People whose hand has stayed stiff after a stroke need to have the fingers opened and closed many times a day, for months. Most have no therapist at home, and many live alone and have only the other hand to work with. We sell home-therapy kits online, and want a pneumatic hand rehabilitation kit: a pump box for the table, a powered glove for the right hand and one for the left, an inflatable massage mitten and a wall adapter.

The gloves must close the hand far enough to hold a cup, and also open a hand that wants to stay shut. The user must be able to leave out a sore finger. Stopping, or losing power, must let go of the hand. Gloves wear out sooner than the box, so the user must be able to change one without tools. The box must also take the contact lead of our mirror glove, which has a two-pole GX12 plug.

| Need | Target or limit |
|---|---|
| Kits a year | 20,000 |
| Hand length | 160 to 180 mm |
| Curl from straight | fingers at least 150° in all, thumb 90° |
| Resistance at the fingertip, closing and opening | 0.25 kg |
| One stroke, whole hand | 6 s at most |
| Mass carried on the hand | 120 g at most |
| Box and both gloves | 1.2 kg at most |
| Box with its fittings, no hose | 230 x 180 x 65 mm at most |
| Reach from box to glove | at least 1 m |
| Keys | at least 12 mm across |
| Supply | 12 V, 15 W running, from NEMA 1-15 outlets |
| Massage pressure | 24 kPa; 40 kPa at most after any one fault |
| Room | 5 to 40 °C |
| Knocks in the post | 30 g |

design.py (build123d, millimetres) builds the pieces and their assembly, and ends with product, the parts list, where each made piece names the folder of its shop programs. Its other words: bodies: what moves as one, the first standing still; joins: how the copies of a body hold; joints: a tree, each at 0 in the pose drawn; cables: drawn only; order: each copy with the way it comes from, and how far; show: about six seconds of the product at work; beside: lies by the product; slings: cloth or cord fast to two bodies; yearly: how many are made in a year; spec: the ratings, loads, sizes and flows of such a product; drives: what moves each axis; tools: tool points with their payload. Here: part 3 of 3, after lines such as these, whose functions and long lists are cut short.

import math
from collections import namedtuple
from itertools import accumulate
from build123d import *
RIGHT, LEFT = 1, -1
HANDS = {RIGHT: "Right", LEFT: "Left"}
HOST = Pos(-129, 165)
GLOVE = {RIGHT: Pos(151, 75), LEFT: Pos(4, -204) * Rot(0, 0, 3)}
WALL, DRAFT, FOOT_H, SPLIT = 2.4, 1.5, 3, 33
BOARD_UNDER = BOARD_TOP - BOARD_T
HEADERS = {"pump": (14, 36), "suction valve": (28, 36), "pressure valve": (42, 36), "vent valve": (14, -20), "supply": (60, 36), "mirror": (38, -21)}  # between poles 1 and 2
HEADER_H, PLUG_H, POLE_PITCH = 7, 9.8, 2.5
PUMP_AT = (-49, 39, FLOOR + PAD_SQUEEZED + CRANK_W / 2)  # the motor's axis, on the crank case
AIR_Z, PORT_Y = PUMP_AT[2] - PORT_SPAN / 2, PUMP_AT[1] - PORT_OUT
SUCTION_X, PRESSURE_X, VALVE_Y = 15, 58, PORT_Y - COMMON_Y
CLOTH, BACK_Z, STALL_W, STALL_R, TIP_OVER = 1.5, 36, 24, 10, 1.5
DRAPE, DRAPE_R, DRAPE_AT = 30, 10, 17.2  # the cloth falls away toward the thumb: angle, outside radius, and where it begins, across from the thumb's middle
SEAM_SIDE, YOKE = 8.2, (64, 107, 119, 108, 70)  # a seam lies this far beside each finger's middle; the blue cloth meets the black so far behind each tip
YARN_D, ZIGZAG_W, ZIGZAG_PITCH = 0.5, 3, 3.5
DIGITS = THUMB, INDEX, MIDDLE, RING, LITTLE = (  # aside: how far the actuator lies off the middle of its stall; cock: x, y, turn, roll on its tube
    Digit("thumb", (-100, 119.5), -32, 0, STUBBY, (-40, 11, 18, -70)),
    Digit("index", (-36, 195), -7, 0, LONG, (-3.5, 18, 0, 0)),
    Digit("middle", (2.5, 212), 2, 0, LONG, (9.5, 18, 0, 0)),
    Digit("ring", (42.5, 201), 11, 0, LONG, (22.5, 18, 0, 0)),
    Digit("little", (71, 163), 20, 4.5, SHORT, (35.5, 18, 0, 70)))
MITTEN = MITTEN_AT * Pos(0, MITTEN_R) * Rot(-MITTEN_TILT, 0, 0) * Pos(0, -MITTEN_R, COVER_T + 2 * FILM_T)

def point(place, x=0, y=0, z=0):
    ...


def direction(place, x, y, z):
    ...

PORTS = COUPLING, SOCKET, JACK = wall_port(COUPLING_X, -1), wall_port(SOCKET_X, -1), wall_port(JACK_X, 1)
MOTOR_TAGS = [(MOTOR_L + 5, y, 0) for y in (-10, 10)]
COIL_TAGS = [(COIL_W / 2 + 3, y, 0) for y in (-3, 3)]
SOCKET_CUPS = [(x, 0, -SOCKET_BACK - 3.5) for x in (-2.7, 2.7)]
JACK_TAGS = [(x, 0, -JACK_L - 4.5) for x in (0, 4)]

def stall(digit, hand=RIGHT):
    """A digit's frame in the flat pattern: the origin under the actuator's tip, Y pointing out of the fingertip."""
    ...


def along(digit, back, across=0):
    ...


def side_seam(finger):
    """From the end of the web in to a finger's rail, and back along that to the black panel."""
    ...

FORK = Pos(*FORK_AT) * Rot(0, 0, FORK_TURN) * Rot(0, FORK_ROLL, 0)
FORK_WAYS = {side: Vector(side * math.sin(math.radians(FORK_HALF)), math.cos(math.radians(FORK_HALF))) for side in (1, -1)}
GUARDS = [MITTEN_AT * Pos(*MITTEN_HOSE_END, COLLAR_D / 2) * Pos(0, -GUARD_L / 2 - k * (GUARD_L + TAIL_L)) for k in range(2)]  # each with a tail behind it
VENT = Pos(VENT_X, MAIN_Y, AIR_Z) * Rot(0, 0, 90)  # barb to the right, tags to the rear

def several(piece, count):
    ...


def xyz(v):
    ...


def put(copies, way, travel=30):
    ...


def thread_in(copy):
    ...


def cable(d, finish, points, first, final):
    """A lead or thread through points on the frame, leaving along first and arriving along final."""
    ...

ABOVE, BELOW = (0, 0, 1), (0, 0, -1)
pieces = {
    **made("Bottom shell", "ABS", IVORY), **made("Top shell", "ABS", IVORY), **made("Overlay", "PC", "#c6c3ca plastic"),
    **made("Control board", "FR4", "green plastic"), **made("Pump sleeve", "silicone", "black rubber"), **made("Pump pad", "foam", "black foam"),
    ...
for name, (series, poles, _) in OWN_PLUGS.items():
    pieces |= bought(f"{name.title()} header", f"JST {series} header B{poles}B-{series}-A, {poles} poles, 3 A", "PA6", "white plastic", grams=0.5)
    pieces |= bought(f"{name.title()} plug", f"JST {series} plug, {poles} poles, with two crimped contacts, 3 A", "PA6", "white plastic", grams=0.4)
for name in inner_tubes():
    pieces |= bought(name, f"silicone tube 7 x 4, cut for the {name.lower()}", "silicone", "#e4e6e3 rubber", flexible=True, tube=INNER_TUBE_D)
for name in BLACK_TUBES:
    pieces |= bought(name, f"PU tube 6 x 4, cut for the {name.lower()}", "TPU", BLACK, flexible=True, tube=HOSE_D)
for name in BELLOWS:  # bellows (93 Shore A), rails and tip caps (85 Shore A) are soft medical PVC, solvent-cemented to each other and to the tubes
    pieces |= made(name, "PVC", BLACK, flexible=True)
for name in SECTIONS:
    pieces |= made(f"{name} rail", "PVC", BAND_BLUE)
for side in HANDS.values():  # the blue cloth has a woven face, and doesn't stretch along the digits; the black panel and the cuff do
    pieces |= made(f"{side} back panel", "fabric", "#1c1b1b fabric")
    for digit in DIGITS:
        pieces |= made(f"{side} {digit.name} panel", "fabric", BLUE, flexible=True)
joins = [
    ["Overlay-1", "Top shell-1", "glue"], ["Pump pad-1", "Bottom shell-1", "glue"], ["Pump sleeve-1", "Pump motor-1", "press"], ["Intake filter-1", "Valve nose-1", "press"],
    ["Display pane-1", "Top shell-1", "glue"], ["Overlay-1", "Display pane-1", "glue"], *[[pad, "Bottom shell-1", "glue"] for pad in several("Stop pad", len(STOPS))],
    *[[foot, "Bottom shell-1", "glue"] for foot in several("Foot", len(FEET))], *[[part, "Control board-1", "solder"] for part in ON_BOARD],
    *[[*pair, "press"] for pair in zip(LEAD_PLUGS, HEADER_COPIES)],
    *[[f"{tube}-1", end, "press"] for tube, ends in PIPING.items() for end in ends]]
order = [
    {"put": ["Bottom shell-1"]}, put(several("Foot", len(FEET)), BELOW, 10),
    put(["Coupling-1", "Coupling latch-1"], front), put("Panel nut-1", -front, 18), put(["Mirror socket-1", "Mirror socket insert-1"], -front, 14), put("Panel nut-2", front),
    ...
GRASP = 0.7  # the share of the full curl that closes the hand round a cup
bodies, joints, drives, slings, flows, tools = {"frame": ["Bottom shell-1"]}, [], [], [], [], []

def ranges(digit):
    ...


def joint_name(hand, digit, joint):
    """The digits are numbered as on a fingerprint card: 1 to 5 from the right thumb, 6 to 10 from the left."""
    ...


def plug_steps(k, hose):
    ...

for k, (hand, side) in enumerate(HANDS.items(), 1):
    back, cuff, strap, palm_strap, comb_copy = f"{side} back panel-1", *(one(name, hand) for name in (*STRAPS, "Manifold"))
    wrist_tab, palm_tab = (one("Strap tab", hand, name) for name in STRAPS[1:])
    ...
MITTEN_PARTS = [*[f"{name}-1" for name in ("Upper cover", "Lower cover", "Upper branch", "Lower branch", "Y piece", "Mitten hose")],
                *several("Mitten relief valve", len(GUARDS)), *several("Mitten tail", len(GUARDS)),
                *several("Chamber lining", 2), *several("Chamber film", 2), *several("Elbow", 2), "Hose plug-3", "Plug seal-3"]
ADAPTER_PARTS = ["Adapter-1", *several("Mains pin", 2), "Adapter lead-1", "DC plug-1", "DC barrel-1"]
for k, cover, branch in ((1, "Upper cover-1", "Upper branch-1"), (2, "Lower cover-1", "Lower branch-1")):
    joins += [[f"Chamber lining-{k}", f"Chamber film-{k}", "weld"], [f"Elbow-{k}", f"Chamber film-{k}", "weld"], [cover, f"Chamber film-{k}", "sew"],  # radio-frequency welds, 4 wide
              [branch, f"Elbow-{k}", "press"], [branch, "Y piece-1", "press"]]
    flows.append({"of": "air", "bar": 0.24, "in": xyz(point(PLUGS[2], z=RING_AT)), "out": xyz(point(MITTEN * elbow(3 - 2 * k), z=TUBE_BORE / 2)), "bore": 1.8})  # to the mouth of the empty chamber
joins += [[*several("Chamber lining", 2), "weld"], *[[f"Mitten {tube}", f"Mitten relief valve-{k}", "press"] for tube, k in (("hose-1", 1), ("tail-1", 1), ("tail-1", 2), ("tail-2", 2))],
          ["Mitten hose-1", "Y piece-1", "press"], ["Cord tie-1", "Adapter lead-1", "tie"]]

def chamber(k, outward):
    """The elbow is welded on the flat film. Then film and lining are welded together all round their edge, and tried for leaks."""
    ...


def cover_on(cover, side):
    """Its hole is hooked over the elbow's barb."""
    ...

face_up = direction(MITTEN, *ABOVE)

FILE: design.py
order += [{"group": "mitten", "steps": [chamber(2, -face_up), {"put": ["@chamber 2"]}, chamber(1, face_up), put("@chamber 1", face_up), cover_on("Upper cover-1", 1), cover_on("Lower cover-1", -1)]},
          put("@mitten", ABOVE),
          thread_in("Upper branch-1"), {"put": ["Y piece-1"], "from": xyz(-direction(MITTEN * FORK, *FORK_WAYS[1])), "travel": 10}, thread_in("Lower branch-1"),
          put("Mitten hose-1", direction(MITTEN * FORK, 0, -1, 0), 12),
          *[put(copy, direction(GUARDS[0], 0, -1, 0), 12) for copy in ("Mitten relief valve-1", "Mitten tail-1", "Mitten relief valve-2", "Mitten tail-2")],
          *plug_steps(3, "Mitten tail-2"),
          put(ADAPTER_PARTS, ABOVE, 50), {"put": ["Cord tie-1"], "in_place": "tied"}]


def lead_pair(header, ends, loop, apart, arrive, d=1.2):
    """Red wire from pole 1 and black from pole 2 of a board plug to two tags. They run through loop side by side, black toward apart."""
    x, y = HEADERS[header]
    return [cable(d, finish, [point(HOST, *p) for p in ((x + way * POLE_PITCH / 2, y, BOARD_UNDER - PLUG_H + 1), *[Vector(p) + Vector(apart) * way for p in loop], end)], BELOW, arrive)
            for way, finish, end in zip((-1, 1), ("red plastic", "black plastic"), ends)]


def coil_tags(x):
    return [Vector(x, VALVE_Y, AIR_Z) + tag for tag in COIL_TAGS[::-1]]


# Supply: one rail of 12 V, 2 A from the adapter, by its lead, the jack (centre positive) and the supply lead to the board's 2 A fuse.
#   Drive rail, 12 V, 1.2 A, through the series switch Q5: pump 0.7 A (1.5 A at start) by Q1 and the pump lead;
#     suction, pressure and vent valve, 0.17 A each, by Q2, Q3, Q4 and their leads.
#     The vent valve is on for the whole session: Q4 pulls it in at 12 V for 0.1 s, and then holds it at 50% of 20 kHz, with its flyback diode
#     carrying the pauses. That is 0.08 A and 0.5 W; its frame and plate stay near 55 C in a box at 44 C.
#   5 V, 60 mA, from the board's regulator: controller, stop latch, displays, lamps, buzzer, keys and the pressure sensor, all on the board.
#   The mirror glove's contact comes in by the GX12 socket and the mirror lead.
#   The stop and power keys clear the latch that holds Q5 on, whatever the controller does, and so does a pump that goes on drawing over 1 A.
#   Only the start key sets it again. Without the drive rail or the supply the vent valve opens, and lets both pressure and vacuum out of the hose.
# Each lead is soldered to its tags on the bench, and has slack for the lid to be tilted up 60 degrees on its rear edge while it is plugged in.
cables = [
    *lead_pair("pump", [Vector(PUMP_AT) + tag for tag in MOTOR_TAGS[::-1]], [(18, 48, 30), (42, 56, 28), (51, 57, 19), (42, 56, 10), (24, 52, 11), (15, 45, 19)], (0.6, -1.3, 0.5), (-1, 0, 0)),
    *lead_pair("suction valve", coil_tags(SUCTION_X), [(28, 27, 29), (43, 25, 25), (49, 24, 16), (45, 18, 9), (34, 13, 8.5), (30, 3, 10)], (0.9, -0.9, 0), (-0.4, -0.6, 0.7)),
    *lead_pair("pressure valve", coil_tags(PRESSURE_X), [(46, 31, 30), (64, 32, 27), (85, 30, 26), (89, 13, 26), (75, 1, 26)], (0.3, 0.3, 0.9), (-0.4, -0.3, -0.9)),
    *lead_pair("vent valve", [point(VENT, *tag) for tag in COIL_TAGS], [(15, -32, 31), (8, -57, 29), (-30, -61, 28), (-60, -55, 28), (-63, -29, 23), (-74, -22, 18)], (0, 0.2, -1), (-0.3, -1, 0)),
    *lead_pair("supply", [point(JACK, *tag) for tag in JACK_TAGS], [(56, 42, 29), (34, 43, 27), (26, 43, 19), (34, 43, 10), (58, 42, 9.5)], (0, 1.1, 0), (0, 0.8, 0.6), 1.4),
    *lead_pair("mirror", [point(SOCKET, x, y, z - WALL) for x, y, z in SOCKET_CUPS],
               [(44, -27, 31), (76, -28, 28), (88, -41, 26), (78, -54, 25), (52, -55, 24), (35, -50, 21)], (0.9, 0.3, -0.9), (0, -1, 0))]


def yoke_stitch(hand):
    """The zigzag across the butt between the blue cloth and the black panel, where no rail covers it."""
    seam = Edge.make_line(along(THUMB, YOKE[0], DRAPE_AT), side_seam(INDEX)[-1])
    count = round(2 * seam.length / ZIGZAG_PITCH)
    bites = [seam @ (k / count) + direction(stall(THUMB), 0, (-1) ** k * ZIGZAG_W / 2, 0) for k in range(count)]
    points = [point(GLOVE[hand], hand * p.X, p.Y, BACK_Z) for p in bites]
    return cable(YARN_D, "#1c1b1b fabric", points, points[1] - points[0], points[-1] - points[-2])


cables += map(yoke_stitch, HANDS)


def curl(share, hands=HANDS, digits=DIGITS):
    return {joint_name(hand, digit, joint): round(share * limit) for hand in hands for digit in digits for joint, limit in ranges(digit).items()}


product = {
    "name": "Pneumatic hand rehabilitation glove kit", "yearly": 20000,
    "pieces": pieces, "bodies": bodies, "joins": joins, "joints": joints, "drives": drives, "slings": slings, "tools": tools, "cables": cables, "order": order,
    "beside": [*several("Strap tab", len(HANDS)), *MITTEN_PARTS, *ADAPTER_PARTS, "Cord tie-1"],
    "show": [*[{"move": curl(share, [hand]), "seconds": 1.2} for hand in HANDS for share in (GRASP, 0)],
             {"move": {joint_name(RIGHT, INDEX, "cock"): 90}, "seconds": 0.5},
             {"move": curl(GRASP, [RIGHT], (THUMB, MIDDLE, RING, LITTLE)), "seconds": 1.2}, {"move": curl(0, [RIGHT]), "seconds": 1.2}],
    "spec": {"grams": 1000,
             "volts": 12, "watts": 15, "flows": flows}}
